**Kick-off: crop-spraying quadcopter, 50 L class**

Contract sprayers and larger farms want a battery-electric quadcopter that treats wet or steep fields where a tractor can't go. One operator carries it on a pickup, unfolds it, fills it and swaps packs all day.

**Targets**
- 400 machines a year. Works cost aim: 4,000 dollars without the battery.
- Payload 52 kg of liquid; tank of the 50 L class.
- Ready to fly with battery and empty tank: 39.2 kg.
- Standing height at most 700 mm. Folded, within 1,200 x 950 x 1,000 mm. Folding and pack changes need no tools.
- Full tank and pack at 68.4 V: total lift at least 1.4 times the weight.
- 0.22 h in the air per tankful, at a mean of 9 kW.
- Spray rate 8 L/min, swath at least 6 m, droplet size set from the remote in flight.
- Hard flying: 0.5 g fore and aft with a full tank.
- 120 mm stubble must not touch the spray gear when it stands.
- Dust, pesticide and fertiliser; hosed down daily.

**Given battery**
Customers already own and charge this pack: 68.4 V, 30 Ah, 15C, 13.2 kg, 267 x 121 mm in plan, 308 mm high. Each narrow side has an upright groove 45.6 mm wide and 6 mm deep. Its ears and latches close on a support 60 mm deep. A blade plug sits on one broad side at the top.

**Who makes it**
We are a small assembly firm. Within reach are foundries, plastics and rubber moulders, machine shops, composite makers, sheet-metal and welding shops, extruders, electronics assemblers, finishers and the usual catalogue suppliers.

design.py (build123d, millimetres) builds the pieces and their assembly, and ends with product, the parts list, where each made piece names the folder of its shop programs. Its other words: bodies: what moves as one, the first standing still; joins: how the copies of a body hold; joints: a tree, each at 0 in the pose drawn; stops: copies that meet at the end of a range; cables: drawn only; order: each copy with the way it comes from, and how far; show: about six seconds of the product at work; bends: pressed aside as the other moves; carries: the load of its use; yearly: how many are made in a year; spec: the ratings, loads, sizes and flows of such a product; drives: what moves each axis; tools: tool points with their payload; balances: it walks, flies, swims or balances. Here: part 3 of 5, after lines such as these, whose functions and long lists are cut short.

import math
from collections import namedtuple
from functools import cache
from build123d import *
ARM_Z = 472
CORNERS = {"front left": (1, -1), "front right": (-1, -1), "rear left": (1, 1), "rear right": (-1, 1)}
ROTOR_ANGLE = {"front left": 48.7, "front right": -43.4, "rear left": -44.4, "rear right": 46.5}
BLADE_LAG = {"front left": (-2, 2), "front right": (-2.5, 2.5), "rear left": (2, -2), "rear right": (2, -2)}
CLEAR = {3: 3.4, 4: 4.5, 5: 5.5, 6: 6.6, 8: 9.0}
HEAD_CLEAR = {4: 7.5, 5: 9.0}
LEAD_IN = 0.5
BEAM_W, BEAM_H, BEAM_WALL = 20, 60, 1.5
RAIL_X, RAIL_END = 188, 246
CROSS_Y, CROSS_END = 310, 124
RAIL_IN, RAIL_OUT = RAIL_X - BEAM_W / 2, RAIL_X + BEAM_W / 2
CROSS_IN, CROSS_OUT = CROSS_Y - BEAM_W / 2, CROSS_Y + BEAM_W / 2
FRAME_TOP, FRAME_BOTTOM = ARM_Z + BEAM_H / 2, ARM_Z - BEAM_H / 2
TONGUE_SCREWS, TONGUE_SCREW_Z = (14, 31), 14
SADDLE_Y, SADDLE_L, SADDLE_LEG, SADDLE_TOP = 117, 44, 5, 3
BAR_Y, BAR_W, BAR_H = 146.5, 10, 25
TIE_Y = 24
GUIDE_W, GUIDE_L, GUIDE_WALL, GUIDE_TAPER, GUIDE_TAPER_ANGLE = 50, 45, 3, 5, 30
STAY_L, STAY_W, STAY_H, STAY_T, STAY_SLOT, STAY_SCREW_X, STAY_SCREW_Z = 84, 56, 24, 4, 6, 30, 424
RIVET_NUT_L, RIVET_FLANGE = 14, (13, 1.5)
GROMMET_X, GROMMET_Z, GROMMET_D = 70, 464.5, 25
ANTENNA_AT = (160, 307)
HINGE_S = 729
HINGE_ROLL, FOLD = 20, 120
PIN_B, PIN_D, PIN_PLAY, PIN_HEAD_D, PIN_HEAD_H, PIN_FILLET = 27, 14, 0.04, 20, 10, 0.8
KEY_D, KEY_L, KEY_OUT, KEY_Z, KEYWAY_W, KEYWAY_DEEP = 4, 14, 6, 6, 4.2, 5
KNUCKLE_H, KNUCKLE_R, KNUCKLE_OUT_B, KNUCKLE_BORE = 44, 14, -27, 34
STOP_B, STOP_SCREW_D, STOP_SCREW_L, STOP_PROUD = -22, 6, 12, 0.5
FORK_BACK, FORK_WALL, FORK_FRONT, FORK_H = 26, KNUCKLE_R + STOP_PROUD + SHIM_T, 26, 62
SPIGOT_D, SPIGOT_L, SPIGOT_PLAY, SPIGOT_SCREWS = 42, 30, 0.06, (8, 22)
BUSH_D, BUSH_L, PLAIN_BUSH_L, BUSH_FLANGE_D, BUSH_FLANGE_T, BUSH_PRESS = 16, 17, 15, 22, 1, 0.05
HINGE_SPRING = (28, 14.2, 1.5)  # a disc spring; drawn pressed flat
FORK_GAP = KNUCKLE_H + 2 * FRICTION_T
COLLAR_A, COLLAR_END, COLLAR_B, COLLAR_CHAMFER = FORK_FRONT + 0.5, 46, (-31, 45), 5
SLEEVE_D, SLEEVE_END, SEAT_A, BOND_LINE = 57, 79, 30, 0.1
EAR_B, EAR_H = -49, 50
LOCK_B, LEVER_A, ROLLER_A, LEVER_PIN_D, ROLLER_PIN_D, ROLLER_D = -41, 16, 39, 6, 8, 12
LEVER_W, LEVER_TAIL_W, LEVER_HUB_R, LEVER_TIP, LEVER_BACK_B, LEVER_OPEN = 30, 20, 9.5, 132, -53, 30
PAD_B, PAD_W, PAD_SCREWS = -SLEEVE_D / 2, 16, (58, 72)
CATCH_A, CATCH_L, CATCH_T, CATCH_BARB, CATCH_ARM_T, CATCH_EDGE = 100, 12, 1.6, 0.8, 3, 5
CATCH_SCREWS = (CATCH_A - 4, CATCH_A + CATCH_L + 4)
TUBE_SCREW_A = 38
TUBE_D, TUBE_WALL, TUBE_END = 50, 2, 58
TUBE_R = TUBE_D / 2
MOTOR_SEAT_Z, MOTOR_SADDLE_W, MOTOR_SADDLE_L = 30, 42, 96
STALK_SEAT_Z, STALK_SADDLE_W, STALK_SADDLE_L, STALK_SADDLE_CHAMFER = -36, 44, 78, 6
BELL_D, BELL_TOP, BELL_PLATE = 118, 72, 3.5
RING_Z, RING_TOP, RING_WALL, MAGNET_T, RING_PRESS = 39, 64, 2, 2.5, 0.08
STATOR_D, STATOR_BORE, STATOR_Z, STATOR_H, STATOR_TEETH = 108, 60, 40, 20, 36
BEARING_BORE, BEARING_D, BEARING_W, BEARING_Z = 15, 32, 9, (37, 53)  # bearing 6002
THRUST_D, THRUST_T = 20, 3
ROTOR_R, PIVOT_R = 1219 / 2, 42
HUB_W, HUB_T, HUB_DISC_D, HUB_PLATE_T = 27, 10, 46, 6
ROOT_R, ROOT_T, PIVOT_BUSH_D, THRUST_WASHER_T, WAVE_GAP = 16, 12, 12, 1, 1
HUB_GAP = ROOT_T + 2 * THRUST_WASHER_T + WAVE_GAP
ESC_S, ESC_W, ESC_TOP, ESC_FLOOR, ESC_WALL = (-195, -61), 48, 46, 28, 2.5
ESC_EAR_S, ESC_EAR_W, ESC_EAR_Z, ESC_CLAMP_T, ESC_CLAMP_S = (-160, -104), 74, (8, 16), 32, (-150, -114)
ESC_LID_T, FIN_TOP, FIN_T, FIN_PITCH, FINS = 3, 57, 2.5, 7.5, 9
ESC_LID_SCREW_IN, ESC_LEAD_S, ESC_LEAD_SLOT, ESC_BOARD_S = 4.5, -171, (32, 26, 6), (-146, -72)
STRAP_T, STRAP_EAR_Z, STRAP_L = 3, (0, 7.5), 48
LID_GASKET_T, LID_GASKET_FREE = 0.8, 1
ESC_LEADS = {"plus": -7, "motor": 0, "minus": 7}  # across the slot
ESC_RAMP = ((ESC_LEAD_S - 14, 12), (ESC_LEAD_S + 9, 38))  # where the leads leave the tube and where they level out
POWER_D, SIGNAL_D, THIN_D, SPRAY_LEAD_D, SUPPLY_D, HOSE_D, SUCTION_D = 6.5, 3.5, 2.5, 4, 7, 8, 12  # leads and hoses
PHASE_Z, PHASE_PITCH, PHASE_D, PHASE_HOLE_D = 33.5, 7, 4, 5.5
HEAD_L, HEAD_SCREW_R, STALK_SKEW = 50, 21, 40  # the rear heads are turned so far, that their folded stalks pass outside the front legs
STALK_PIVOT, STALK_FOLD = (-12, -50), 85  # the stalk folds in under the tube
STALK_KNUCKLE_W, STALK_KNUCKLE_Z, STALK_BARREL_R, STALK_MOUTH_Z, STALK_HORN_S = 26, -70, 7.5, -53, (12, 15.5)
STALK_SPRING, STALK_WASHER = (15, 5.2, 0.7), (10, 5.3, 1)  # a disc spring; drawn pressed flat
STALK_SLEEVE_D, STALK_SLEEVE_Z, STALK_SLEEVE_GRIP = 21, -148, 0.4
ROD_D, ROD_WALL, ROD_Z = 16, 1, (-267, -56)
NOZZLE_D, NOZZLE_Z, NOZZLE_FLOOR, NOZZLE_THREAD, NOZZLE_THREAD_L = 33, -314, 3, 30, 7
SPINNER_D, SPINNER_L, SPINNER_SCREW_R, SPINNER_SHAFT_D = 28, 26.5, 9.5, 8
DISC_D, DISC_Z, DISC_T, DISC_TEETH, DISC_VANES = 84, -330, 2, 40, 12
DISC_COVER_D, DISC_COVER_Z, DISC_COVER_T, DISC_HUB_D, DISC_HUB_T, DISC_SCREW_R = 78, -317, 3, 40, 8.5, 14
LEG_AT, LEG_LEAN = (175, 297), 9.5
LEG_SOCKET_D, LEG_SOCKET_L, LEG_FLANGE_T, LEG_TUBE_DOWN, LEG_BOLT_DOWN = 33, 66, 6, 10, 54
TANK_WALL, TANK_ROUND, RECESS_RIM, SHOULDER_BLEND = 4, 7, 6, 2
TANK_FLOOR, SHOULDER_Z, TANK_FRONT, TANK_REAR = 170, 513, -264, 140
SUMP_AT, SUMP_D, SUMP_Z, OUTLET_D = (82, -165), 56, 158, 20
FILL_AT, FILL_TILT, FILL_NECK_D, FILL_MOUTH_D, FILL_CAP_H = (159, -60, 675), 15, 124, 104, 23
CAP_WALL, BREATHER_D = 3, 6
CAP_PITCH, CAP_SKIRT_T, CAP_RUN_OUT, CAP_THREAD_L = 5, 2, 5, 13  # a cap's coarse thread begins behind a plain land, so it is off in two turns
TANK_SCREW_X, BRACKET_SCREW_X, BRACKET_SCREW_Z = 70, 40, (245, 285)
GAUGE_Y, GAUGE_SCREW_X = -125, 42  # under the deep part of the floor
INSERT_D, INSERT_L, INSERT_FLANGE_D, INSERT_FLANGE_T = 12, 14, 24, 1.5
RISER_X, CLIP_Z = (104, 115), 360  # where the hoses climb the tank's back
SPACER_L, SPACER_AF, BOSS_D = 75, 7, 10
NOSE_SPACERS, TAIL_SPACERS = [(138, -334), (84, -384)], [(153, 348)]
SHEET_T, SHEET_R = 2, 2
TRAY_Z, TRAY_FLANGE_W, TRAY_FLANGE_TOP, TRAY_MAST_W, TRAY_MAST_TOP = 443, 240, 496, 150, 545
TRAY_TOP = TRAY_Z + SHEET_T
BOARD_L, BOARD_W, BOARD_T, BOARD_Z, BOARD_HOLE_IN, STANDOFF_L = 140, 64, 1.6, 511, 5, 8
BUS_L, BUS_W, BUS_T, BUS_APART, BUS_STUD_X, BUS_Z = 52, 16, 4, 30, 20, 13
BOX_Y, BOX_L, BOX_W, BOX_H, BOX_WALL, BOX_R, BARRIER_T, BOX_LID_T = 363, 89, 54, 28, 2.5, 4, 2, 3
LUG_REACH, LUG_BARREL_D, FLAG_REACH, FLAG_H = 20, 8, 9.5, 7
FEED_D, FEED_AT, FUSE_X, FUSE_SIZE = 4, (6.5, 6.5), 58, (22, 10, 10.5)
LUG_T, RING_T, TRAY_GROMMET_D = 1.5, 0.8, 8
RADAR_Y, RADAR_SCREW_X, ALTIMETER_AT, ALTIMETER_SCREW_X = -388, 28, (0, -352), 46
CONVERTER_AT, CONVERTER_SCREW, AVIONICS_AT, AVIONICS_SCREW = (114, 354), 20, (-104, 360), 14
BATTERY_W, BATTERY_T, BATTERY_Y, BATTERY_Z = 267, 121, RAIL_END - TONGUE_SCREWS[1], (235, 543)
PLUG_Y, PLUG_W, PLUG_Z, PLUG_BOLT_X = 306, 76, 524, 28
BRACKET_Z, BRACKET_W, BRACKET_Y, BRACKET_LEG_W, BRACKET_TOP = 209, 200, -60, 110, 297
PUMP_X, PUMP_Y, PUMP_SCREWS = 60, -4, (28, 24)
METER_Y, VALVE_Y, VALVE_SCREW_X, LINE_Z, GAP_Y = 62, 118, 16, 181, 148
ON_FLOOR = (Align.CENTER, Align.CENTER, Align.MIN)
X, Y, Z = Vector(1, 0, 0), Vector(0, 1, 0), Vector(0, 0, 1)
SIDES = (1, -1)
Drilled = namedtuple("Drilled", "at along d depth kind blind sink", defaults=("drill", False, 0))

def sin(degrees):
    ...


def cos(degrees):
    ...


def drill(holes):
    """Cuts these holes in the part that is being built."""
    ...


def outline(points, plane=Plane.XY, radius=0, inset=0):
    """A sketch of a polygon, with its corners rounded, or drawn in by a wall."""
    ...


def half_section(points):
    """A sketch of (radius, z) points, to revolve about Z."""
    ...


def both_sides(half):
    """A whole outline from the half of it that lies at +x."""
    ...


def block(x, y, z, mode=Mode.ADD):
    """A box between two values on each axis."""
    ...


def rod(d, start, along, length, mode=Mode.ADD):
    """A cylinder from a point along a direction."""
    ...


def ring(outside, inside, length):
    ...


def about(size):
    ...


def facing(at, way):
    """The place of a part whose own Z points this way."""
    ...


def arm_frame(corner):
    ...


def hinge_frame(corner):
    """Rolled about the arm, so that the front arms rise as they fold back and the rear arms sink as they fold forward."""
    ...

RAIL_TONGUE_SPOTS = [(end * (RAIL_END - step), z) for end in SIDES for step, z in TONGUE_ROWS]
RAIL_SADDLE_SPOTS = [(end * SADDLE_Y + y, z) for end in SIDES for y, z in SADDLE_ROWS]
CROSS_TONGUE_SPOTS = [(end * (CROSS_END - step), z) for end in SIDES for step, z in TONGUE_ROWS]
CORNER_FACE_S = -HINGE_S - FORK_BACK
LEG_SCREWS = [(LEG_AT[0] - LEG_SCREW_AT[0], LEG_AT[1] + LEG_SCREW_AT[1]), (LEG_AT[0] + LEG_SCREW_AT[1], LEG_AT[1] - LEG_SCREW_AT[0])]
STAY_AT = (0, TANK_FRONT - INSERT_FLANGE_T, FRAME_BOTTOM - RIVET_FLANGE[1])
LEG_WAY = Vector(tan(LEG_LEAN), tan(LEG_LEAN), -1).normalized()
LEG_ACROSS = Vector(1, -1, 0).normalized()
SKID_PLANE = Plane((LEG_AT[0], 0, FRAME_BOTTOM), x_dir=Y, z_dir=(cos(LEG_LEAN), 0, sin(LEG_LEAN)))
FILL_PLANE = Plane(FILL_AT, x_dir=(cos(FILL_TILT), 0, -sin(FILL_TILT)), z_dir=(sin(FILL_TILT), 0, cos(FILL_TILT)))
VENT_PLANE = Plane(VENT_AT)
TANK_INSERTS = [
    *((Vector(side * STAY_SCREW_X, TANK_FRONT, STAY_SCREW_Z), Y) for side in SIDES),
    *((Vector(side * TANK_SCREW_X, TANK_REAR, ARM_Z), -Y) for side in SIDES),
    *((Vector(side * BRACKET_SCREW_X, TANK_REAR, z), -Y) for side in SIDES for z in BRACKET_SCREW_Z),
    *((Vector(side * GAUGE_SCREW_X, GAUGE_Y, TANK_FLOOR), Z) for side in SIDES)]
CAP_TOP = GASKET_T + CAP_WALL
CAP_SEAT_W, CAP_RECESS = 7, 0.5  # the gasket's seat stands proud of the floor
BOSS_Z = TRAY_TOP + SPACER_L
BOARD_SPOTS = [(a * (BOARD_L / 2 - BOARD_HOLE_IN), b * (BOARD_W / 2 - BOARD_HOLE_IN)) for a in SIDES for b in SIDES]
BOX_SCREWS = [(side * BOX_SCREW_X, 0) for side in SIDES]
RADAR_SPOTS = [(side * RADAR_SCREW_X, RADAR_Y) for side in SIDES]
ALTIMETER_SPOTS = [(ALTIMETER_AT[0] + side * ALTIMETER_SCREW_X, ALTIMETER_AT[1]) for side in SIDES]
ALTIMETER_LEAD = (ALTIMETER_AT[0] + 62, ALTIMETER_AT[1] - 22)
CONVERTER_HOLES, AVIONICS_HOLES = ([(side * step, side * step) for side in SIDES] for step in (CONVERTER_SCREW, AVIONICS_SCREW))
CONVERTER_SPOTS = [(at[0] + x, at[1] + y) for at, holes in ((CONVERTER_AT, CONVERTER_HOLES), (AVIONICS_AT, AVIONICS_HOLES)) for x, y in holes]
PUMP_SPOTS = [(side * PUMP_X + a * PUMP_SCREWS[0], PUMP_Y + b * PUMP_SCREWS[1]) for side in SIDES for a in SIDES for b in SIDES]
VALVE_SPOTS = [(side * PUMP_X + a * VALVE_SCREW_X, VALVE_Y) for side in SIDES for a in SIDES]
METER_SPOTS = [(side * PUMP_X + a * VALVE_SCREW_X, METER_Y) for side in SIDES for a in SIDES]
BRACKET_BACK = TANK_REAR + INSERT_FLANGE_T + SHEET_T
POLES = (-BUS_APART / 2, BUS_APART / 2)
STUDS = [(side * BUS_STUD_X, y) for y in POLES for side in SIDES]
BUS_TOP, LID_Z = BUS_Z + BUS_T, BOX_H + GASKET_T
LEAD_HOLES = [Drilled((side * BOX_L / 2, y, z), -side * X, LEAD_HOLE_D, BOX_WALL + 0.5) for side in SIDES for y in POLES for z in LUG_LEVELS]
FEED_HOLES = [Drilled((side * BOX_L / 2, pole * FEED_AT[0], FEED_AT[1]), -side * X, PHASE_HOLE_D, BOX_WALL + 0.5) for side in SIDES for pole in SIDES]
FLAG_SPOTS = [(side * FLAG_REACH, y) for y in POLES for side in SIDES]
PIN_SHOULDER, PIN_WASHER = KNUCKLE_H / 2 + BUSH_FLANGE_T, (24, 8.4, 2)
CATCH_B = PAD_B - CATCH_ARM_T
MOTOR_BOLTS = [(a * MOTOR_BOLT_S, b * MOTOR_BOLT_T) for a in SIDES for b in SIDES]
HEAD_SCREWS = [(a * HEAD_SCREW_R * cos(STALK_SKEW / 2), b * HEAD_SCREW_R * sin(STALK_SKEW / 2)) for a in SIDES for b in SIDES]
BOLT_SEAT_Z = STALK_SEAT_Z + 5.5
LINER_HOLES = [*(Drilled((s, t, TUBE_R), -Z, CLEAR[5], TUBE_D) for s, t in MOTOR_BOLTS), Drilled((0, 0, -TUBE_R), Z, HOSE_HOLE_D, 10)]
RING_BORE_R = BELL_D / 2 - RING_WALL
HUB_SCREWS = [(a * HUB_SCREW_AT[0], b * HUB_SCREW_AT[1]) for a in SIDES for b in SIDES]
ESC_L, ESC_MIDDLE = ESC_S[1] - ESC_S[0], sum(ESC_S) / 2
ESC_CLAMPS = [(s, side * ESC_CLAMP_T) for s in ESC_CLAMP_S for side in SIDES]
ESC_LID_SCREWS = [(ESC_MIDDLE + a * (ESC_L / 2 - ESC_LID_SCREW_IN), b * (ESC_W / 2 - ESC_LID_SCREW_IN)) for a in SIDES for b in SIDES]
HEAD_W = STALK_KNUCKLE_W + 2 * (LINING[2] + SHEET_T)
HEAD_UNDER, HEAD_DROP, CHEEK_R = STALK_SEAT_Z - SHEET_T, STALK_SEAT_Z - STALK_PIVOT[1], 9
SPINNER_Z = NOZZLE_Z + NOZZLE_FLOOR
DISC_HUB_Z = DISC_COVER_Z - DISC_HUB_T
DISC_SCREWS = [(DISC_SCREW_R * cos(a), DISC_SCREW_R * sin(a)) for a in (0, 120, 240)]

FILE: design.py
# ---------------------------------------------------------------- standard parts
CAP_HEAD = {3: (5.5, 2.5), 4: (7, 3), 5: (8.5, 4), 6: (10, 5)}  # ISO 4762: head, key
BUTTON_HEAD = {3: (5.7, 1.65, 2), 4: (7.6, 2.2, 2.5), 5: (9.5, 2.75, 3), 6: (10.5, 3.3, 4)}  # ISO 7380: head, height, key
SUNK_KEY = {5: 3, 8: 5}  # ISO 10642


def screw(head, d, length, key):
    """A screw with this half section of its head."""
    top = head[0][1]
    with BuildPart() as part:
        revolve(half_section([(0, top), *head, (d / 2, -length + 0.1 * d), (0.4 * d, -length), (0, -length)]), Axis.Z)
        with BuildSketch(Plane.XY.offset(top)):
            RegularPolygon(key / 2, 6, major_radius=False)
        extrude(amount=-0.35 * d, mode=Mode.SUBTRACT)
    return part.part


def make_cap_screw(d, length):
    head, key = CAP_HEAD[d]
    return screw([(0.45 * head, d), (head / 2, 0.9 * d), (head / 2, 0), (d / 2, 0)], d, length, key)


def make_button_screw(d, length):
    head, high, key = BUTTON_HEAD[d]
    return screw([(0.2 * head + 0.15, high), (0.45 * head, 0.4 * high), (head / 2, 0.15 * high), (head / 2, 0), (d / 2, 0)], d, length, key)


def make_sunk_screw(d, length):
    return screw([(1.12 * d - 0.01, 0), (d / 2, -0.62 * d)], d, length, SUNK_KEY[d])


def make_set_screw(d, length):
    return screw([(d / 2, 0)], d, length, d / 2)


def make_nut(d, flats, high):
    with BuildPart() as part:
        with BuildSketch():
            RegularPolygon(flats / 2, 6, major_radius=False)
        extrude(amount=0.75 * high)
        Cylinder(0.45 * flats, high, align=ON_FLOOR)
        Cylinder(d / 2, high, align=ON_FLOOR, mode=Mode.SUBTRACT)
    return part.part


def make_dowel(d, length):
    with BuildPart() as part:
        Cylinder(d / 2, length, align=ON_FLOOR)
        chamfer(part.edges().filter_by(GeomType.CIRCLE), LEAD_IN)
    return part.part


def make_insert(d, length):
    with BuildPart() as part:
        rod(d + 1, (0, 0, 0), -Z, length)
        rod(d, (0, 0, 0), -Z, length, Mode.SUBTRACT)
    return part.part


INSERT_THREAD_L = 12


def make_tank_insert():
    """It is spun in until its flange has melted into the wall."""
    with BuildPart() as part:
        rod(INSERT_D, (0, 0, 0), -Z, INSERT_L)
        rod(INSERT_FLANGE_D, (0, 0, 0), Z, INSERT_FLANGE_T)
        rod(5, (0, 0, INSERT_FLANGE_T), -Z, INSERT_THREAD_L, Mode.SUBTRACT)
    return part.part


CLIP_PITCH, CLIP_BASE = RISER_X[1] - RISER_X[0], 1


def make_hose_clip():
    with BuildPart() as part:
        with BuildSketch():
            Rectangle(2 * CLIP_PITCH + 1, CLIP_BASE + HOSE_D - 1.5, align=(Align.CENTER, Align.MIN))
            with Locations(*((side * CLIP_PITCH / 2, CLIP_BASE + HOSE_D / 2) for side in SIDES)):
                Circle(HOSE_D / 2, mode=Mode.SUBTRACT)
        extrude(amount=6, both=True)
    return part.part


def make_rivet_nut():
    # It is drawn without the bulge that setting raises
    with BuildPart() as part:
        rod(RIVET_FLANGE[0], (0, 0, 0), -Z, RIVET_FLANGE[1])
        rod(HEAD_CLEAR[5], (0, 0, 0), -Z, RIVET_NUT_L)
        rod(6, (0, 0, 0), -Z, RIVET_NUT_L, Mode.SUBTRACT)
    return part.part


GROMMET_GRIP, SEAL_GRIP, GROMMET_LIP, SLOT_GROMMET_L = 0.2, 0.5, 0.5, 9.5


def grommet_section(hole_d, bore, wall, head, grip=GROMMET_GRIP):
    """The head lies on z = 0; the sleeve is a little tight in its hole, and its lip springs out behind the wall."""
    r, lip = (hole_d + grip) / 2, hole_d / 2 + GROMMET_LIP
    return [(bore / 2, 1), (hole_d / 2 + head, 1), (hole_d / 2 + head, 0), (r, 0), (r, -wall), (lip, -wall), (hole_d / 2 - 0.2, -wall - 1.5), (bore / 2, -wall - 1.5)]


def make_grommet(hole_d, bore, wall, head=2, grip=GROMMET_GRIP):
    with BuildPart() as part:
        revolve(half_section(grommet_section(hole_d, bore, wall, head, grip)), Axis.Z)
    return part.part


def make_slot_grommet():
    """Lines the slot through the controller's floor and the carbon tube, and shuts it round the three leads."""
    length, width, r = ESC_LEAD_SLOT
    low, high = (Vector(s - ESC_LEAD_S, 0, z - ESC_FLOOR) for s, z in ESC_RAMP)
    with BuildPart() as part:
        for more, level, amount in ((4, 0, 1), (GROMMET_GRIP, 0, -SLOT_GROMMET_L), (2 * GROMMET_LIP, -SLOT_GROMMET_L, -1)):
            with BuildSketch(Plane.XY.offset(level)):
                RectangleRounded(length + more, width + more, r + more / 2)
                if amount < 0:
                    RectangleRounded(length - 2, width - 2, r - 1, mode=Mode.SUBTRACT)
            extrude(amount=amount)
        for lane, t in ESC_LEADS.items():
            rod(SIGNAL_D if lane == "motor" else POWER_D, low + Y * t, high - low, (high - low).length, Mode.SUBTRACT)
    return part.part


def make_breather():
    """A duckbill that lets air in as the tank empties, and shuts against the liquid."""
    r, wall = BREATHER_D / 2, CAP_WALL + 1 - CAP_RECESS
    with BuildPart() as part:
        revolve(half_section([*grommet_section(BREATHER_D, 4, wall, 1.5)[:-2], (r - 0.2, -wall - 1.5), (0.8, -wall - 8), (0.2, -wall - 8), (2, -wall - 1.5)]), Axis.Z)
    return part.part


TIE_W, TIE_T, TIE_REACH, TIE_Z = 4.8, 1, 12, (443, 501)


def make_cable_tie():
    """Drawn shut round its leads. Its origin is the mouth of its hole, and its stem points along X."""
    low, high = (z - ARM_Z for z in TIE_Z)
    with BuildPart() as part:
        with BuildSketch(Plane.XZ):
            with Locations((-TIE_REACH / 2, (low + high) / 2)):
                RectangleRounded(TIE_REACH, high - low, 3)
                RectangleRounded(TIE_REACH - 2 * TIE_T, high - low - 2 * TIE_T, 3 - TIE_T, mode=Mode.SUBTRACT)
        extrude(amount=TIE_W / 2, both=True)
        r = CLEAR[5] / 2
        stem = [(-TIE_T, 0), (-TIE_T, r + 2), (0, r + 2), (0, r - 0.1), (BEAM_WALL + 0.1, r - 0.1), (BEAM_WALL + 0.1, r + 0.5), (BEAM_WALL + 4, r - 0.8), (BEAM_WALL + 4, r - 1.6), (0, r - 1.2), (0, 0)]
        revolve(outline(stem), Axis.X)
        block((0, BEAM_WALL + 4), about(8), about(1.6), Mode.SUBTRACT)
    return part.part


PLAIN_BUSH = (BUSH_D + BUSH_PRESS, PIN_D + PIN_PLAY, PLAIN_BUSH_L)


def make_flanged_bush():
    r = (BUSH_D + BUSH_PRESS) / 2
    with BuildPart() as part:
        revolve(half_section([(PIN_D / 2 + 0.02, BUSH_FLANGE_T - PIN_FILLET), (PIN_D / 2 + PIN_FILLET, BUSH_FLANGE_T), (BUSH_FLANGE_D / 2, BUSH_FLANGE_T), (BUSH_FLANGE_D / 2, 0), (r, 0),
                              (r, BUSH_FLANGE_T - BUSH_L), (PIN_D / 2 + 0.02, BUSH_FLANGE_T - BUSH_L)]), Axis.Z)
    return part.part


SPACER_STUD = 5


def make_spacer():
    with BuildPart() as part:
        with BuildSketch():
            RegularPolygon(SPACER_AF / 2, 6, major_radius=False)
        extrude(amount=SPACER_L)
        rod(4, (0, 0, SPACER_L), Z, SPACER_STUD)
        rod(4, (0, 0, 0), Z, 10, Mode.SUBTRACT)
    return part.part


# ---------------------------------------------------------------- bought units
TUBE_START = SEAT_A - HINGE_S
TUBE_SCREW_WAYS = [Vector(0, a * cos(HINGE_ROLL), b * sin(HINGE_ROLL)) for a in SIDES for b in SIDES]


def make_arm_tube():
    """Roll-wrapped carbon tube, bought cut and drilled."""
    with BuildPart() as part:
        rod(TUBE_D, (TUBE_START, 0, 0), X, TUBE_END - TUBE_START)
        rod(TUBE_D - 2 * TUBE_WALL, (TUBE_START, 0, 0), X, TUBE_END - TUBE_START, Mode.SUBTRACT)
        drill([*LINER_HOLES, *(Drilled(X * (TUBE_SCREW_A - HINGE_S) + way * TUBE_R, -way, 5.1, 4) for way in TUBE_SCREW_WAYS)])
        with BuildSketch():
            with Locations((ESC_LEAD_S, 0)):
                RectangleRounded(*ESC_LEAD_SLOT)
        extrude(amount=TUBE_R, mode=Mode.SUBTRACT)
    return part.part


STATOR_LEAD_S = -50


def make_stator():
    with BuildPart() as part:
        with BuildSketch(Plane.XY.offset(STATOR_Z)):
            Circle(STATOR_D / 2)
            Circle(STATOR_BORE / 2, mode=Mode.SUBTRACT)
            with PolarLocations(STATOR_D / 2 - 6, STATOR_TEETH, 5):
                Rectangle(18, 1.4, mode=Mode.SUBTRACT)
        extrude(amount=STATOR_H)
        with PolarLocations(45, STATOR_TEETH), Locations((0, 0, STATOR_Z + STATOR_H / 2)):
            Box(11, 5, STATOR_H + 7)
        block((STATOR_LEAD_S, -42), about(19), (MOTOR_SEAT_Z + 1, STATOR_Z - 2))
    return part.part


MAGNETS = 42


def make_magnet_ring():
    with BuildPart() as part:
        add(ring(BELL_D, 2 * RING_BORE_R, RING_TOP - RING_Z).moved(Pos(0, 0, RING_Z)))
        with PolarLocations(RING_BORE_R - MAGNET_T / 2 + 0.25, MAGNETS), Locations((0, 0, STATOR_Z + STATOR_H / 2)):
            Box(MAGNET_T + 0.5, 6.5, STATOR_H)
    return part.part


STAGE_W, TERMINAL_L = 36, 10


def make_power_stage():
    """The potted controller, bonded on the case's floor. Its terminal screws look up, and are tightened while the lid is off."""
    start, end = ESC_BOARD_S
    with BuildPart() as part:
        block((start + TERMINAL_L, end - TERMINAL_L), about(STAGE_W), (ESC_FLOOR, ESC_TOP))
        for ledge, top, screws in (((start, start + TERMINAL_L), ESC_RAMP[1][1] + 4, (-8, 8)), ((end - TERMINAL_L, end), PHASE_Z + 4, (-PHASE_PITCH, 0, PHASE_PITCH))):
            block(ledge, about(STAGE_W), (ESC_FLOOR, top))
            for t in screws:
                rod(6, (sum(ledge) / 2, t, top), Z, 2)
        for side in SIDES:
            rod(9, (start, side * 15.5, ESC_TOP - 7), -X, 30)
    return part.part


SPINNER_TOP = SPINNER_Z + SPINNER_L
SPINNER_INLET_Z = SPINNER_TOP + 8
SPINNER_BORE = 4


def make_atomiser_motor():
    with BuildPart() as part:
        rod(SPINNER_D, (0, 0, SPINNER_Z), Z, SPINNER_L)
        rod(6, (0, 0, SPINNER_TOP), Z, SPINNER_INLET_Z - SPINNER_TOP)
        rod(11.1, (0, 0, SPINNER_Z), Z, SPINNER_L - 3.9, Mode.SUBTRACT)
        rod(SPINNER_BORE, (0, 0, SPINNER_Z), Z, 40, Mode.SUBTRACT)
        for side in SIDES:
            rod(3, (0, side * SPINNER_SCREW_R, SPINNER_Z), Z, 5, Mode.SUBTRACT)
    return part.part


def make_atomiser_shaft():
    with BuildPart() as part:
        rod(11, (0, 0, DISC_COVER_Z), Z, SPINNER_TOP - 4 - DISC_COVER_Z)
        rod(SPINNER_SHAFT_D, (0, 0, DISC_COVER_Z), -Z, DISC_HUB_T - 0.5)
        rod(SPINNER_BORE, (0, 0, DISC_HUB_Z), Z, 40, Mode.SUBTRACT)
    return part.part


GUIDE_X, GROOVE_PLAY = RAIL_IN - GUIDE_W, (0.5, 0.3)  # a side, across and fore and aft
BATTERY_FOOT_T, LATCH_T, LATCH_W, LATCH_BARB, LATCH_ROOM = 6, 1.6, 24, 2.4, 4.6
HANDLE_Z, HANDLE_Y, TRIGGER_T, FINGER_ROOM = BATTERY_Z[1] - 7, (6, 24), 3, 35


def battery_plan():
    with BuildSketch() as sketch:
        RectangleRounded(BATTERY_W, BATTERY_T, 9)
        with Locations((BATTERY_W / 2, 0), (-BATTERY_W / 2, 0)):
            Rectangle(2 * (BATTERY_W / 2 - GUIDE_X + GROOVE_PLAY[0]), GUIDE_L + 2 * GROOVE_PLAY[1], mode=Mode.SUBTRACT)
    return sketch.sketch


def finger_well():
    """Room for a gloved hand under the handle."""
    with BuildPart() as part:
        with BuildSketch(Plane.XY.offset(HANDLE_Z - TRIGGER_T - FINGER_ROOM)):
            with Locations((0, -7)):
                RectangleRounded(168, 74, 8)
        extrude(amount=FINGER_ROOM)
    return part.part


def make_battery_case():
    """The floors and flanks of its grooves bear on the guides; the latches lie in pockets of their own."""
    with BuildPart() as part:
        extrude(battery_plan().moved(Pos(0, 0, BATTERY_Z[0] + BATTERY_FOOT_T)), FRAME_TOP - BATTERY_Z[0] - BATTERY_FOOT_T)
        for side in SIDES:
            block((side * (GUIDE_X - LATCH_ROOM), side * GUIDE_X), about(LATCH_W + 2), (FRAME_BOTTOM - 12, FRAME_TOP), Mode.SUBTRACT)
        add(finger_well(), mode=Mode.SUBTRACT)
    return part.part


def make_battery_foot():
    with BuildPart() as part:
        extrude(battery_plan().moved(Pos(0, 0, BATTERY_Z[0])), BATTERY_FOOT_T)
        block(about(BATTERY_W), about(GUIDE_L + 6), (BATTERY_Z[0], BATTERY_Z[0] + 3), Mode.SUBTRACT)
    return part.part


PLUG_BLADE, PLUG_PLAY, PLUG_FUNNEL = (44, 10, 14), 1, 2.5


def make_battery_head():
    """With the handle, the button and gauge, the blade plug, two ears that rest on the guides and two latches that spring out under them. The trigger in the handle draws these in."""
    deck, plug_y = BATTERY_Z[1] - 17, PLUG_Y - BATTERY_Y
    with BuildPart() as part:
        with BuildSketch(Plane.XY.offset(FRAME_TOP)):
            RectangleRounded(BATTERY_W, BATTERY_T, 9)
        extrude(amount=deck - FRAME_TOP)
        chamfer(part.edges().group_by(Axis.Z)[-1], 4)
        add(finger_well(), mode=Mode.SUBTRACT)
        for side in SIDES:
            block((side * 88, side * 112), about(BATTERY_T - 12), (deck, BATTERY_Z[1] - 8))
            block((side * 92, side * 108), (2, 28), (deck, BATTERY_Z[1]))
            block((side * GUIDE_X, side * (GUIDE_X + 15)), about(GUIDE_L - 2 * GUIDE_TAPER), (FRAME_TOP, FRAME_TOP + 10))
            face = GUIDE_X - GROOVE_PLAY[0]
            latch = [(face, FRAME_TOP), (face - LATCH_T, FRAME_TOP), (face - LATCH_T, FRAME_BOTTOM - 8), (face - 0.4, FRAME_BOTTOM - 8),
                     (face + LATCH_BARB, FRAME_BOTTOM - 1), (face + LATCH_BARB, FRAME_BOTTOM - 0.1), (face, FRAME_BOTTOM - 0.1)]
            extrude(outline([(side * x, z) for x, z in latch], Plane.XZ), LATCH_W / 2, both=True)
        block(about(184), (-54, -46), (deck, BATTERY_Z[1] - 8))
        block(about(184), HANDLE_Y, (HANDLE_Z, BATTERY_Z[1]))
        block(about(80), (HANDLE_Y[0] + 3, HANDLE_Y[1] - 3), (HANDLE_Z - TRIGGER_T, HANDLE_Z))
        block(about(PLUG_W - 20), (32, 54), (deck, deck + 3))
        with BuildSketch(Plane.XY.offset(PLUG_Z)):
            with Locations((0, (plug_y + 16 + 56) / 2)):
                RectangleRounded(PLUG_W, plug_y + 16 - 56, 6)
        extrude(amount=BATTERY_Z[1] - 5 - PLUG_Z, taper=6)
        block(about(PLUG_BLADE[0]), (plug_y - PLUG_BLADE[1] / 2, plug_y + PLUG_BLADE[1] / 2), (PLUG_Z - PLUG_BLADE[2], PLUG_Z))
        chamfer(part.edges().filter_by_position(Axis.Z, PLUG_Z - PLUG_BLADE[2] - 0.1, PLUG_Z - PLUG_BLADE[2] + 0.1), 1.5)
    return part.part


SOCKET_LEAD_AT = (CROSS_OUT + 5.5, FRAME_TOP - 5)


def make_battery_socket():
    """Its flange closes the tail cover's opening to a finger. The blade has more play in it than the pack has on its guides, so it bears no side load."""
    mouth = (PLUG_BLADE[0] + 2 * PLUG_PLAY, PLUG_BLADE[1] + 2 * PLUG_PLAY)
    with BuildPart() as part:
        block(about(112), (PLUG_Y - 14, CROSS_OUT + 14), (FRAME_TOP, FRAME_TOP + 3))
        block(about(PLUG_W), (PLUG_Y - 14, CROSS_OUT + 12), (FRAME_TOP, PLUG_Z - 0.5))
        block(about(42), (CROSS_OUT + 2.5, SOCKET_LEAD_AT[0]), (FRAME_TOP - 10, FRAME_TOP))
        for level, amount, taper in ((PLUG_Z - PLUG_BLADE[2] - 1, PLUG_BLADE[2], 0), (PLUG_Z - 0.5 - PLUG_FUNNEL, PLUG_FUNNEL, -45)):
            with BuildSketch(Plane.XY.offset(level)):
                with Locations((0, PLUG_Y)):
                    Rectangle(*mouth)
            extrude(amount=amount, taper=taper, mode=Mode.SUBTRACT)
        for side in SIDES:
            rod(5, (side * PLUG_BOLT_X, CROSS_Y, FRAME_TOP), Z, 13, Mode.SUBTRACT)
    return part.part


def make_arm_lug():
    with BuildPart() as part:
        Cylinder(5, LUG_T, align=ON_FLOOR)
        block((0, 9), about(LUG_BARREL_D - 1), (0, LUG_T))
        rod(LUG_BARREL_D, (8, 0, LUG_BARREL_D / 2), X, LUG_REACH - 8)
        rod(5.3, (0, 0, 0), Z, LUG_T, Mode.SUBTRACT)
    return part.part


def make_flag_lug():
    with BuildPart() as part:
        block(about(2 * FLAG_REACH), about(11), (0, LUG_T))
        for side in SIDES:
            rod(LUG_BARREL_D, (side * FLAG_REACH, 0, 0), Z, FLAG_H)
        rod(5.3, (0, 0, 0), Z, LUG_T, Mode.SUBTRACT)
    return part.part


RING_REACH, RING_BARREL_D = 14, 4.4


def make_ring_terminal():
    with BuildPart() as part:
        Cylinder(4.5, RING_T, align=ON_FLOOR)
        block((0, 8), about(4), (0, RING_T))
        rod(RING_BARREL_D, (7, 0, RING_BARREL_D / 2 + 0.1), X, RING_REACH - 7)
        rod(5.3, (0, 0, 0), Z, RING_T, Mode.SUBTRACT)
    return part.part


def module(size, tapped=()):
    """A cased electronic unit on z = 0, with M4 holes in its underside."""
    with BuildPart() as part:
        with BuildSketch():
            RectangleRounded(*size[:2], 3)
        extrude(amount=size[2])
        chamfer(part.edges().group_by(Axis.Z)[-1], min(1, size[2] / 4))
        for x, y in tapped:
            rod(4, (x, y, 0), Z, 7.5, Mode.SUBTRACT)
    return part.part


CONVERTER_SIZE, AVIONICS_SIZE, CONTROLLER_SIZE, RADIO_SIZE, ALTIMETER_SIZE, GAUGE_SIZE = (64, 54, 40), (44, 40, 20), (73, 44, 18), (48, 38, 16), (104, 50, 14), (100, 30, 5)
TRANSDUCER_D, TRANSDUCER_H = 28, 11
ALTIMETER_HOLES = [(side * ALTIMETER_SCREW_X, 0) for side in SIDES]
DAMPER_T = 4

def make_converter():
    with BuildPart() as part:
        add(module(CONVERTER_SIZE, CONVERTER_HOLES))
        with GridLocations(7, 1, 8, 1), Locations((0, 0, CONVERTER_SIZE[2])):
            Box(4, CONVERTER_SIZE[1], 14, mode=Mode.SUBTRACT)
    return part.part


def make_level_gauge():
    """Its two screws press the transducer's gel pad on the tank's floor, through which it sounds the liquid's depth."""
    with BuildPart() as part:
        add(module(GAUGE_SIZE))
        Cylinder(TRANSDUCER_D / 2, TRANSDUCER_H, align=ON_FLOOR)
        drill([Drilled((side * GAUGE_SCREW_X, 0, 0), Z, d, depth) for side in SIDES for d, depth in ((CLEAR[5], GAUGE_SIZE[2]), (INSERT_FLANGE_D + 1, INSERT_FLANGE_T))])
    return part.part


RADAR_SIZE = (76, 14, 78)
RADAR_Z = 30


def make_radar():
    """The obstacle radar on its own angled foot."""
    with BuildPart() as part:
        add(module((RADAR_SIZE[0], 16, 9), [(side * RADAR_SCREW_X, 0) for side in SIDES]))
        block(about(40), (-3, 3), (9, RADAR_Z + 20))
        block(about(RADAR_SIZE[0]), (-3 - RADAR_SIZE[1], -3), (RADAR_Z, RADAR_Z + RADAR_SIZE[2]))
    return part.part


ANTENNA_D, ANTENNA_H, ANTENNA_STUD = 20, 48, 6


def make_antenna():
    with BuildPart() as part:
        Cylinder(ANTENNA_D / 2, ANTENNA_H, align=ON_FLOOR)
        fillet(part.edges().sort_by(Axis.Z)[-1], 6)
        rod(4, (0, 0, 0), -Z, ANTENNA_STUD)
    return part.part


# Pump, meter and valve hang from z = 0, their ports in line along Y.
PORT_Z = LINE_Z - BRACKET_Z
PUMP_L, PUMP_W, PUMP_H = 123, 76, 52
PUMP_ROTOR = (20, -10, 40)  # diameter, from, length less 19
PUMP_AXIS_X, PUMP_PORT_X, PUMP_INLET_DOWN = -12, 22, 18
PUMP_HOLES = [(a * PUMP_SCREWS[0], b * PUMP_SCREWS[1]) for a in SIDES for b in SIDES]
UNIT_HOLES = [(side * VALVE_SCREW_X, 0) for side in SIDES]


def make_pump():
    with BuildPart() as part:
        block(about(PUMP_W), (-32, 32), (-8, 0))
        rod(44, (PUMP_AXIS_X, -16, PORT_Z), Y, 66)
        block(about(PUMP_W - 6), (-48, -16), (-PUMP_H, -6))
        rod(10.5, (PUMP_PORT_X, -48, PORT_Z - PUMP_INLET_DOWN), -Y, PUMP_L / 2 - 48)
        rod(BARB_D, (PUMP_PORT_X, -16, PORT_Z), Y, 36)
        rod(PUMP_ROTOR[0] + 0.1, (PUMP_AXIS_X, PUMP_ROTOR[1] - 0.1, PORT_Z), Y, 70, Mode.SUBTRACT)
        for x, y in PUMP_HOLES:
            rod(4, (x, y, 0), -Z, 7.5, Mode.SUBTRACT)
    return part.part


def make_pump_rotor():
    with BuildPart() as part:
        rod(PUMP_ROTOR[0], (PUMP_AXIS_X, PUMP_ROTOR[1], PORT_Z), Y, PUMP_ROTOR[2] + 19)
    return part.part


BARB_D, HOSE_BARB_L, METER_BODY_L, VALVE_L, VALVE_PORT_X = 9, 15, 18, 22, (10, 26)
METER_L = METER_BODY_L + 2 * HOSE_BARB_L


def make_flow_meter():
    with BuildPart() as part:
        block(about(42), about(14), (-8, 0))
        block((2, 38), about(METER_BODY_L), (PORT_Z - 12, -6))
        rod(BARB_D, (PUMP_PORT_X, -METER_L / 2, PORT_Z), Y, METER_L)
        for x, y in UNIT_HOLES:
            rod(4, (x, y, 0), -Z, 7.5, Mode.SUBTRACT)
    return part.part


def make_twin_valve():
    """One inlet, two coils, and two outlets that point up between tank and battery."""
    riser = GAP_Y - VALVE_Y
    with BuildPart() as part:
        block((-21, 36), about(VALVE_L), (PORT_Z - 10, 0))
        rod(BARB_D, (PUMP_PORT_X, -VALVE_L / 2, PORT_Z), -Y, HOSE_BARB_L)
        for x in VALVE_PORT_X:
            rod(10, (x, 0, PORT_Z), Y, riser + 4)
            rod(6.5, (x, riser, PORT_Z), Z, 16)
        for x in (-8, 20):
            rod(20, (x, 0, PORT_Z - 10), -Z, 10)
        for x, y in UNIT_HOLES:
            rod(4, (x, y, 0), -Z, 7.5, Mode.SUBTRACT)
    return part.part


ELBOW_Z, ELBOW_REACH = -9, 24


def make_tank_outlet():
    """A welded elbow, and a strainer that stands in the sump and pulls off through the fill neck."""
    # The strainer is drawn as a plain tube without its mesh
    with BuildPart() as part:
        rod(28, (0, 0, 0), -Z, 2)
        rod(OUTLET_D, (0, 0, 0), Z, TANK_WALL + 1)
        rod(OUTLET_D - 2, (0, 0, 0), Z, 26)
        rod(15, (0, 0, 0), -Z, -ELBOW_Z + 7)
        rod(10, (0, 0, ELBOW_Z), Y, ELBOW_REACH)
        rod(8, (0, 0, ELBOW_Z - 4), Z, 40, Mode.SUBTRACT)
        rod(7.5, (0, 0, ELBOW_Z), Y, ELBOW_REACH, Mode.SUBTRACT)
    return part.part


def make_strainer():
    # The basket is drawn without its mesh
    with BuildPart() as part:
        r = FILL_MOUTH_D / 2
        revolve(half_section([(r + 2.8, 1.5), (r + 2.8, 0), (r - 0.5, 0), (r - 8, -70), (0, -70), (0, -69), (r - 9, -69), (r - 1.5, 1.5)]), Axis.Z)
    return part.part


# ---------------------------------------------------------------- where the copies stand
ARMS = list(CORNERS)
ARM = {corner: arm_frame(corner) for corner in ARMS}
HINGE = {corner: hinge_frame(corner) for corner in ARMS}
HAND = {corner: sx * sy for corner, (sx, sy) in CORNERS.items()}  # 1: counter-clockwise seen from above
TURNED_OVER = {(1, 1): Rot(0, 0, 0), (-1, -1): Rot(0, 0, 180), (1, -1): Rot(180, 0, 0), (-1, 1): Rot(0, 180, 0)}
LEG_TURN = {(1, 1): 0, (-1, 1): 90, (-1, -1): 180, (1, -1): 270}


def point(place, x=0, y=0, z=0):
    return (place * Pos(x, y, z)).position


def way(place, direction):
    return point(place, *direction) - place.position


HINGE_UP = {corner: HINGE[corner] * Rot(0 if way(HINGE[corner], Z).Z > 0 else 180, 0, 0) for corner in ARMS}
PIN = {corner: Location(Plane(point(HINGE[corner], 0, PIN_B), x_dir=way(HINGE[corner], -Y), z_dir=way(HINGE_UP[corner], Z))) for corner in ARMS}
ROTOR = {corner: Pos(ARM[corner].position) * Rot(0, 0, ROTOR_ANGLE[corner]) for corner in ARMS}
HEAD = {corner: ARM[corner] * Rot(0, 0, -HAND[corner] * STALK_SKEW * (CORNERS[corner][1] > 0)) for corner in ARMS}
STALK = {corner: HEAD[corner] * facing((STALK_PIVOT[0], 0, STALK_PIVOT[1]), Y) for corner in ARMS}
PIVOTS = [Rot(0, 0, turn) * Pos(PIVOT_R, 0, BELL_TOP + HUB_T) for turn in (0, 180)]
BLADES = {corner: [ROTOR[corner] * pivot * Pos(0, 0, THRUST_WASHER_T + ROOT_T / 2) * Rot(0, 0, lag) for pivot, lag in zip(PIVOTS, BLADE_LAG[corner])] for corner in ARMS}
LEG = {corner: Pos(sx * LEG_AT[0], sy * LEG_AT[1], FRAME_BOTTOM) * Rot(0, 0, LEG_TURN[sx, sy]) for corner, (sx, sy) in CORNERS.items()}
SIDE = [Rot(0, 0, 0), Rot(0, 0, 180)]
TRAY = [Rot(0, 0, turn) * Pos(0, CROSS_OUT, TRAY_Z) for turn in (180, 0)]
SPRAY = [Pos(side * PUMP_X, 0, BRACKET_Z) for side in SIDES]
BOARD = Location(Plane((0, -CROSS_OUT - STANDOFF_L, BOARD_Z), x_dir=X, z_dir=-Y))
BOX, RING_TURN = Pos(0, BOX_Y, TRAY_TOP), 25
SPACER_SPOTS = [*both_sides(NOSE_SPACERS), *both_sides(TAIL_SPACERS)]
CONTROLLER_AT, RECEIVER_AT, RTK_AT, GAUGE_AT = (0, -350), (-112, -360), (112, -360), (0, GAUGE_Y)
UPSIDE_DOWN = Rot(180, 0, 0)


def each(frames, *places):
    """These places in each of the four corners' frames, corner by corner."""
    return [frames[corner] * place for corner in ARMS for place in places or [Pos(0, 0, 0)]]


def down(spots, z):
    """Screws that are driven from above."""
    return [Pos(x, y, z) for x, y in spots]


def up(spots, z):
    """Screws that are driven from below."""
    return [Pos(x, y, z) * UPSIDE_DOWN for x, y in spots]


AT = {
    "Side rail": [Pos(side * RAIL_X, 0, ARM_Z) * Rot(0, 90 - 90 * side, 0) for side in SIDES],
    "Cross member": [Pos(0, end * CROSS_Y, ARM_Z) for end in (-1, 1)],
    "Middle bar": [Pos(0, BAR_Y, ARM_Z)],
    "Corner": [Pos(0, 0, ARM_Z) * TURNED_OVER[CORNERS[corner]] for corner in ARMS],
    "Rail screw": [facing((side * RAIL_OUT, y, ARM_Z + z), side * X) for side in SIDES for y, z in RAIL_TONGUE_SPOTS],
    "Bar screw": [facing((side * (RAIL_IN + BEAM_WALL), BAR_Y, ARM_Z), side * X) for side in SIDES],
    "Tray screw": [facing((x, end * (CROSS_OUT + SHEET_T), ARM_Z + z), end * Y) for end in (-1, 1) for x, z in CROSS_TONGUE_SPOTS],
    "Grommet": [facing((side * GROMMET_X, end * CROSS_IN, GROMMET_Z), -end * Y) for end in (-1, 1) for side in SIDES],
    "Cable tie": [side * Pos(RAIL_IN, end * TIE_Y, ARM_Z) for side in SIDE for end in SIDES],
    "Tank saddle": [side * Pos(RAIL_IN, end * SADDLE_Y, ARM_Z) for side in SIDE for end in SIDES],
    "Saddle screw": [facing((side * (RAIL_IN + BEAM_WALL), y, ARM_Z + z), side * X) for side in SIDES for y, z in RAIL_SADDLE_SPOTS],
    "Tank pad": [side * Pos(RAIL_X - SADDLE_LEG / 2, end * SADDLE_Y, FRAME_TOP + SADDLE_TOP) for side in SIDE for end in SIDES],
    "Battery guide": [Pos(side * (RAIL_IN - GUIDE_W / 2), BATTERY_Y, ARM_Z) * turn for side, turn in zip(SIDES, SIDE)],
    "Guide screw": [facing((side * (RAIL_IN - GUIDE_WALL), BATTERY_Y, ARM_Z + level * TONGUE_SCREW_Z), -side * X) for side in SIDES for level in SIDES],
    "Leg socket": each(LEG),
    "Leg screw": each(LEG, *up([(x - LEG_AT[0], y - LEG_AT[1]) for x, y in LEG_SCREWS], -LEG_FLANGE_T)),
    "Skid": [side * Location(SKID_PLANE) for side in SIDE],
    "Skid bolt": each(LEG, facing(LEG_WAY * LEG_BOLT_DOWN + LEG_ACROSS * LEG_SOCKET_D / 2, LEG_ACROSS)),
    "Skid nut": each(LEG, facing(LEG_WAY * LEG_BOLT_DOWN - LEG_ACROSS * LEG_SOCKET_D / 2, -LEG_ACROSS)),
    "Hinge fork": each(HINGE),
    "Fork screw": each(ARM, *down([(CORNER_FACE_S - step, 0) for step in SPIGOT_SCREWS], BEAM_H / 2)),
    "Arm socket": each(HINGE),
    "Hinge bush": each(PIN, Pos(0, 0, KNUCKLE_H / 2)),
    "Lower bush": each(PIN, UPSIDE_DOWN * Pos(0, 0, KNUCKLE_H / 2 - PLAIN_BUSH_L)),
    "Hinge shim": each(HINGE, Location(Plane((-FORK_WALL, STOP_B, 0), x_dir=Z, z_dir=X))),
    "Stop screw": each(HINGE, facing((-KNUCKLE_R - STOP_PROUD, STOP_B, 0), -X)),
    "Friction washer": each(PIN, Pos(0, 0, -FORK_GAP / 2)),
    "Hinge pin": each(PIN, Pos(0, 0, PIN_SHOULDER)),
    "Pin key": each(PIN, facing((PIN_HEAD_D / 2 + KEY_OUT - KEY_L, 0, PIN_SHOULDER + KEY_Z), X)),
    "Pin sleeve": each(PIN, Pos(0, 0, -FORK_H / 2)),
    "Hinge spring": each(PIN, UPSIDE_DOWN * Pos(0, 0, FORK_H / 2)),
    "Pin washer": each(PIN, UPSIDE_DOWN * Pos(0, 0, FORK_H / 2 + HINGE_SPRING[2])),
    "Pin nut": each(PIN, UPSIDE_DOWN * Pos(0, 0, FORK_H / 2 + HINGE_SPRING[2] + PIN_WASHER[2])),
    "Lock lever": each(HINGE),
    "Lever pin": each(HINGE, Pos(LEVER_A, LOCK_B, -30)),
    "Roller pin": each(HINGE, Pos(ROLLER_A, LOCK_B, -EAR_H / 2)),
    "Lock roller": each(HINGE, Pos(ROLLER_A, LOCK_B, -LEVER_W / 2)),
    "Catch arm": each(HINGE, Pos(0, PAD_B, 0) * Rot(90, 0, 0)),
    "Pad screw": each(HINGE, *(facing((a, CATCH_B, 0), -Y) for a in PAD_SCREWS)),
    "Lock catch": each(HINGE, Pos(0, CATCH_B, 0) * Rot(90, 0, 0)),
    "Catch screw": each(HINGE, *(facing((a, CATCH_B - CATCH_T, 0), -Y) for a in CATCH_SCREWS)),
    "Tube screw": each(HINGE, facing((TUBE_SCREW_A, COLLAR_B[1], 0), Y)),
    "Arm tube": each(ARM),
    "Tube liner": each(ARM),
    "Tube plug": each(ARM, Pos(TUBE_END, 0, 0) * Rot(0, 90, 0)),
    "Motor saddle": each(ARM),
    "Stalk saddle": each(ARM),
    "Stalk grommet": each(ARM, Pos(0, 0, HEAD_UNDER) * UPSIDE_DOWN),
    "Motor bolt": each(ARM, *up(MOTOR_BOLTS, BOLT_SEAT_Z)),
    "Motor base": each(ARM),
    "Stator": each(ARM),
    "Bearing outer ring": each(ARM, *(Pos(0, 0, z) for z in BEARING_Z)),
    "Bearing inner ring": each(ARM, *(Pos(0, 0, z) for z in BEARING_Z)),
    "Bearing spacer": each(ARM, Pos(0, 0, BEARING_Z[0] + BEARING_W)),
    "Motor shaft": each(ROTOR),
    "Motor bell": each(ROTOR),
    "Magnet ring": each(ROTOR),
    "Thrust plate": each(ROTOR, Pos(0, 0, BEARING_Z[0] - THRUST_T)),
    "Thrust screw": each(ROTOR, *up([(0, 0)], BEARING_Z[0] - THRUST_T)),
    "Rotor hub": each(ROTOR, Pos(0, 0, BELL_TOP)),
    "Hub screw": each(ROTOR, *down(HUB_SCREWS, BELL_TOP + HUB_T)),
    "Pivot bush": each(ROTOR, *PIVOTS),
    "Blade washer": each(ROTOR, *(pivot * Pos(0, 0, z) for pivot in PIVOTS for z in (0, THRUST_WASHER_T + ROOT_T))),
    "Wave washer": each(ROTOR, *(pivot * Pos(0, 0, HUB_GAP - WAVE_GAP) for pivot in PIVOTS)),
    "Left blade": [place for corner in ARMS if HAND[corner] > 0 for place in BLADES[corner]],
    "Right blade": [place for corner in ARMS if HAND[corner] < 0 for place in BLADES[corner]],
    "Left spar": [place for corner in ARMS if HAND[corner] > 0 for place in BLADES[corner]],
    "Right spar": [place for corner in ARMS if HAND[corner] < 0 for place in BLADES[corner]],
    "Hub plate": each(ROTOR, Pos(0, 0, BELL_TOP + HUB_T + HUB_GAP)),
    "Pivot screw": each(ROTOR, *(pivot * Pos(0, 0, HUB_GAP + HUB_PLATE_T) for pivot in PIVOTS)),
    "Controller case": each(ARM),
    "Controller strap": each(ARM, Pos(sum(ESC_CLAMP_S) / 2, 0, 0)),
    "Strap screw": each(ARM, *up(ESC_CLAMPS, STRAP_EAR_Z[0])),
    "Phase grommet": each(ARM, *(facing((ESC_S[1] - ESC_WALL, k * PHASE_PITCH, PHASE_Z), -X) for k in (-1, 0, 1))),
    "Slot grommet": each(ARM, Pos(ESC_LEAD_S, 0, ESC_FLOOR)),
    "Power stage": each(ARM),
    "Lid gasket": each(ARM, Pos(ESC_MIDDLE, 0, ESC_TOP)),
    "Controller lid": each(ARM, Pos(0, 0, LID_GASKET_T)),
    "Lid screw": each(ARM, *down(ESC_LID_SCREWS, ESC_TOP + LID_GASKET_T + ESC_LID_T)),
    "Stalk head": each(HEAD, Pos(0, 0, STALK_SEAT_Z) * UPSIDE_DOWN),
    "Head screw": each(HEAD, *up(HEAD_SCREWS, HEAD_UNDER)),
    "Stalk knuckle": each(HEAD),
    "Stalk lining": each(STALK, *(turn * Pos(0, 0, STALK_KNUCKLE_W / 2) for turn in (Rot(0, 0, 0), UPSIDE_DOWN))),
    "Stalk bolt": each(STALK, Pos(0, 0, HEAD_W / 2)),
    "Stalk spring": each(STALK, UPSIDE_DOWN * Pos(0, 0, HEAD_W / 2)),
    "Stalk washer": each(STALK, UPSIDE_DOWN * Pos(0, 0, HEAD_W / 2 + STALK_SPRING[2])),
    "Stalk nut": each(STALK, UPSIDE_DOWN * Pos(0, 0, HEAD_W / 2 + STALK_SPRING[2] + STALK_WASHER[2])),
    "Stalk sleeve": each(ARM, Pos(0, 0, STALK_SLEEVE_Z)),
    "Stalk rod": each(ARM, Pos(0, 0, ROD_Z[0])),
    "Atomiser cap": each(ARM),
    "Atomiser housing": each(ARM),
    "Atomiser motor": each(ARM),
    "Atomiser shaft": each(ARM),
    "Atomiser screw": each(ARM, *up([(0, side * SPINNER_SCREW_R) for side in SIDES], NOZZLE_Z)),
    "Disc cover": each(ARM),
    "Spray disc": each(ARM),
    "Disc screw": each(ARM, *up(DISC_SCREWS, DISC_Z)),
    "Tank": [Pos(0, 0, 0)],
    "Tank insert": [facing(at, -inward) for at, inward in TANK_INSERTS],
    "Tank screw": [facing((side * TANK_SCREW_X, BAR_Y + BAR_W / 2, ARM_Z), Y) for side in SIDES],
    "Rivet nut": up([(side * PLUG_BOLT_X, -CROSS_Y) for side in SIDES], STAY_AT[2]),
    "Tank stay": [Pos(STAY_AT)],
    "Stay bolt": up([(side * PLUG_BOLT_X, -CROSS_Y) for side in SIDES], STAY_AT[2] - STAY_T),
    "Stay screw": [facing((side * STAY_SCREW_X, STAY_AT[1] - STAY_T, STAY_SCREW_Z), -Y) for side in SIDES],
    "Hose clip": [Pos(side * sum(RISER_X) / 2, TANK_REAR, CLIP_Z) for side in SIDES],
    "Tank outlet": [Pos(side * SUMP_AT[0], SUMP_AT[1], SUMP_Z) for side in SIDES],
    "Fill neck": [Location(FILL_PLANE)],
    "Vent neck": [Location(VENT_PLANE)],
    "Strainer": [Location(FILL_PLANE)],
    "Fill gasket": [Location(FILL_PLANE)],
    "Fill cap": [Location(FILL_PLANE)],
    "Breather": [Location(FILL_PLANE) * Pos(0, 0, CAP_TOP + 1)],
    "Vent gasket": [Location(VENT_PLANE)],
    "Vent cap": [Location(VENT_PLANE)],
    "Level gauge": up([GAUGE_AT], TANK_FLOOR),
    "Gauge screw": up([(side * GAUGE_SCREW_X, GAUGE_Y) for side in SIDES], TANK_FLOOR - GAUGE_SIZE[2]),
    "Pump bracket": [Pos(0, BRACKET_BACK, BRACKET_Z) * Rot(0, 0, 180)],
    "Bracket screw": [facing((side * BRACKET_SCREW_X, BRACKET_BACK, z), Y) for side in SIDES for z in BRACKET_SCREW_Z],
    "Pump": [place * Pos(0, PUMP_Y, 0) for place in SPRAY],
    "Pump rotor": [place * Pos(0, PUMP_Y, 0) for place in SPRAY],
    "Flow meter": [place * Pos(0, METER_Y, 0) for place in SPRAY],
    "Twin valve": [place * Pos(0, VALVE_Y, 0) for place in SPRAY],
    "Pump screw": down([*PUMP_SPOTS, *METER_SPOTS, *VALVE_SPOTS], BRACKET_Z + SHEET_T),
    "Nose tray": TRAY[:1],
    "Tray grommet": [Pos(*ALTIMETER_LEAD, TRAY_TOP)],
    "Tail tray": TRAY[1:],
    "Standoff": [BOARD * Pos(x, y, -STANDOFF_L) for x, y in BOARD_SPOTS],
    "Hub board": [BOARD],
    "Board screw": [BOARD * Pos(x, y, BOARD_T) for x, y in BOARD_SPOTS],
    "Damping pad": [Pos(*CONTROLLER_AT, TRAY_TOP)],
    "Flight controller": [Pos(*CONTROLLER_AT, TRAY_TOP + DAMPER_T)],
    "Radio receiver": [Pos(*RECEIVER_AT, TRAY_TOP)],
    "Positioning unit": [Pos(*RTK_AT, TRAY_TOP)],
    "Antenna": [Pos(side * ANTENNA_AT[0], -ANTENNA_AT[1], FRAME_TOP) for side in SIDES],
    "Obstacle radar": [Pos(0, RADAR_Y, TRAY_TOP)],
    "Terrain radar": [Pos(*ALTIMETER_AT, TRAY_Z) * UPSIDE_DOWN],
    "Converter": [Pos(*CONVERTER_AT, TRAY_TOP)],
    "Avionics converter": [Pos(*AVIONICS_AT, TRAY_TOP)],
    "Unit screw": [*down(ALTIMETER_SPOTS, TRAY_TOP), *up([*RADAR_SPOTS, *CONVERTER_SPOTS], TRAY_Z)],
    "Spray fuse": [BOX * Pos(FUSE_X, -FEED_AT[0], 0)],
    "Avionics fuse": [BOX * Pos(-FUSE_X, -FEED_AT[0], 0)],
    "Bus box": [BOX],
    "Stud insert": [BOX * place for place in down(STUDS, BUS_Z - LUG_T)],
    "Lead grommet": [BOX * facing(hole.at, -hole.along) for hole in LEAD_HOLES],
    "Feed grommet": [BOX * facing(hole.at, -hole.along) for hole in FEED_HOLES],
    "Bus bar": [BOX * Pos(0, y, BUS_Z) for y in POLES],
    "Arm lug": [BOX * Pos(x, y, z) * Rot(0, 0, 0 if x > 0 else 180) * Rot(roll, 0, 0) for z, roll in ((BUS_Z, 180), (BUS_TOP, 0)) for x, y in STUDS],
    "Flag lug": [BOX * Pos(0, y, BUS_TOP) for y in POLES],
    "Lug screw": [BOX * place for place in down(STUDS, BUS_TOP + LUG_T)],
    "Flag screw": [BOX * Pos(0, y, BUS_TOP + LUG_T) for y in POLES],
    "Ring terminal": [BOX * Pos(0, y, BUS_Z - k * RING_T) * Rot(0, 0, 90 - side * (90 + math.copysign(RING_TURN, y))) * UPSIDE_DOWN for y in POLES for k, side in enumerate(SIDES)],

    "Lug nut": [BOX * place for place in up([(0, y) for y in POLES], BUS_Z - 2 * RING_T)],
    "Bus gasket": [BOX * Pos(0, 0, BOX_H)],
    "Bus lid": [BOX * Pos(0, 0, LID_Z)],
    "Lid grommet": [BOX * place for place in down(FLAG_SPOTS, LID_Z + BOX_LID_T)],
    "Box screw": [BOX * place for place in down(BOX_SCREWS, LID_Z + BOX_LID_T)],
    "Box nut": [BOX * place for place in up(BOX_SCREWS, -SHEET_T)],
    "Battery socket": [Pos(0, 0, 0)],
    "Socket bolt": up([(side * PLUG_BOLT_X, CROSS_Y) for side in SIDES], FRAME_TOP - BEAM_WALL),
    "Nose cover": [Pos(0, 0, 0)],
    "Tail cover": [Pos(0, 0, 0)],
    "Cover insert": up(SPACER_SPOTS, BOSS_Z),
    "Cover spacer": down(SPACER_SPOTS, TRAY_TOP),
    "Cover screw": up(SPACER_SPOTS, TRAY_Z),
    "Battery case": [Pos(0, BATTERY_Y, 0)],
    "Battery foot": [Pos(0, BATTERY_Y, 0)],
    "Battery head": [Pos(0, BATTERY_Y, 0)],
}


def copies(name, shape):
    return [place * shape for place in AT[name]]


# ---------------------------------------------------------------- the product
AL6061, AL6063, AL7075, AL5052 = "aluminium 6061-T6", "aluminium 6063-T6", "aluminium 7075-T6", "aluminium 5052-H32"
ANODISED, BLACK, ORANGE, SCREW = "#303032 anodised aluminium", "#262626 plastic", "#e0701a plastic", "blackened steel"
A2 = "stainless steel 304"  # every screw is blackened A2-70 with a locking patch on its thread; the bearings go in with retaining compound
MOTOR = "frameless outrunner motor 10820, 55 rpm/V, 81 V 7000 W"
SPINNER = "sealed hollow-shaft brushless atomiser motor 48 V 150 W with driver, cooled by the liquid"
PUMP = "brushless motor 48 V 60 W with driver and diaphragm pump head, 5 L/min, 3.5 bar"
BATTERY = "lithium battery 18S 68.4 V 30 Ah 15C with protection, 500 A fuse, thermistor and power button"


def xyz(vector):
    return [round(v, 4) for v in vector]


def thread(male, d, pitch, start, end):
    return {"male": male, "d": d, "pitch": pitch, "from": xyz(start), "to": xyz(end)}


def neck_thread(male, d, length):
    return [thread(male, d, CAP_PITCH, (0, 0, 0), (0, 0, -length))]


def tapped(spots, z):
    return [thread(False, 4, 0.7, (x, y, 0), (x, y, z)) for x, y in spots]


def made(folder, material, finish, **more):
    return {"folder": folder, "material": material, "finish": finish, **more}


def unit(name, finish, material, grams, threads=None, **more):
    return {"bought": name, "finish": finish, "material": material, "grams": grams, **({"threads": threads} if threads else {}), **more}


# The wave washers are drawn as the flat room that they fill, and the bearings as their two rings
PIECES = {
    "Side rail": made("side_rail", AL6061, ANODISED),
    "Cross member": made("cross_member", AL6061, ANODISED),
    "Middle bar": made("middle_bar", AL6061, ANODISED),
    "Corner": made("corner", AL6061, ANODISED),
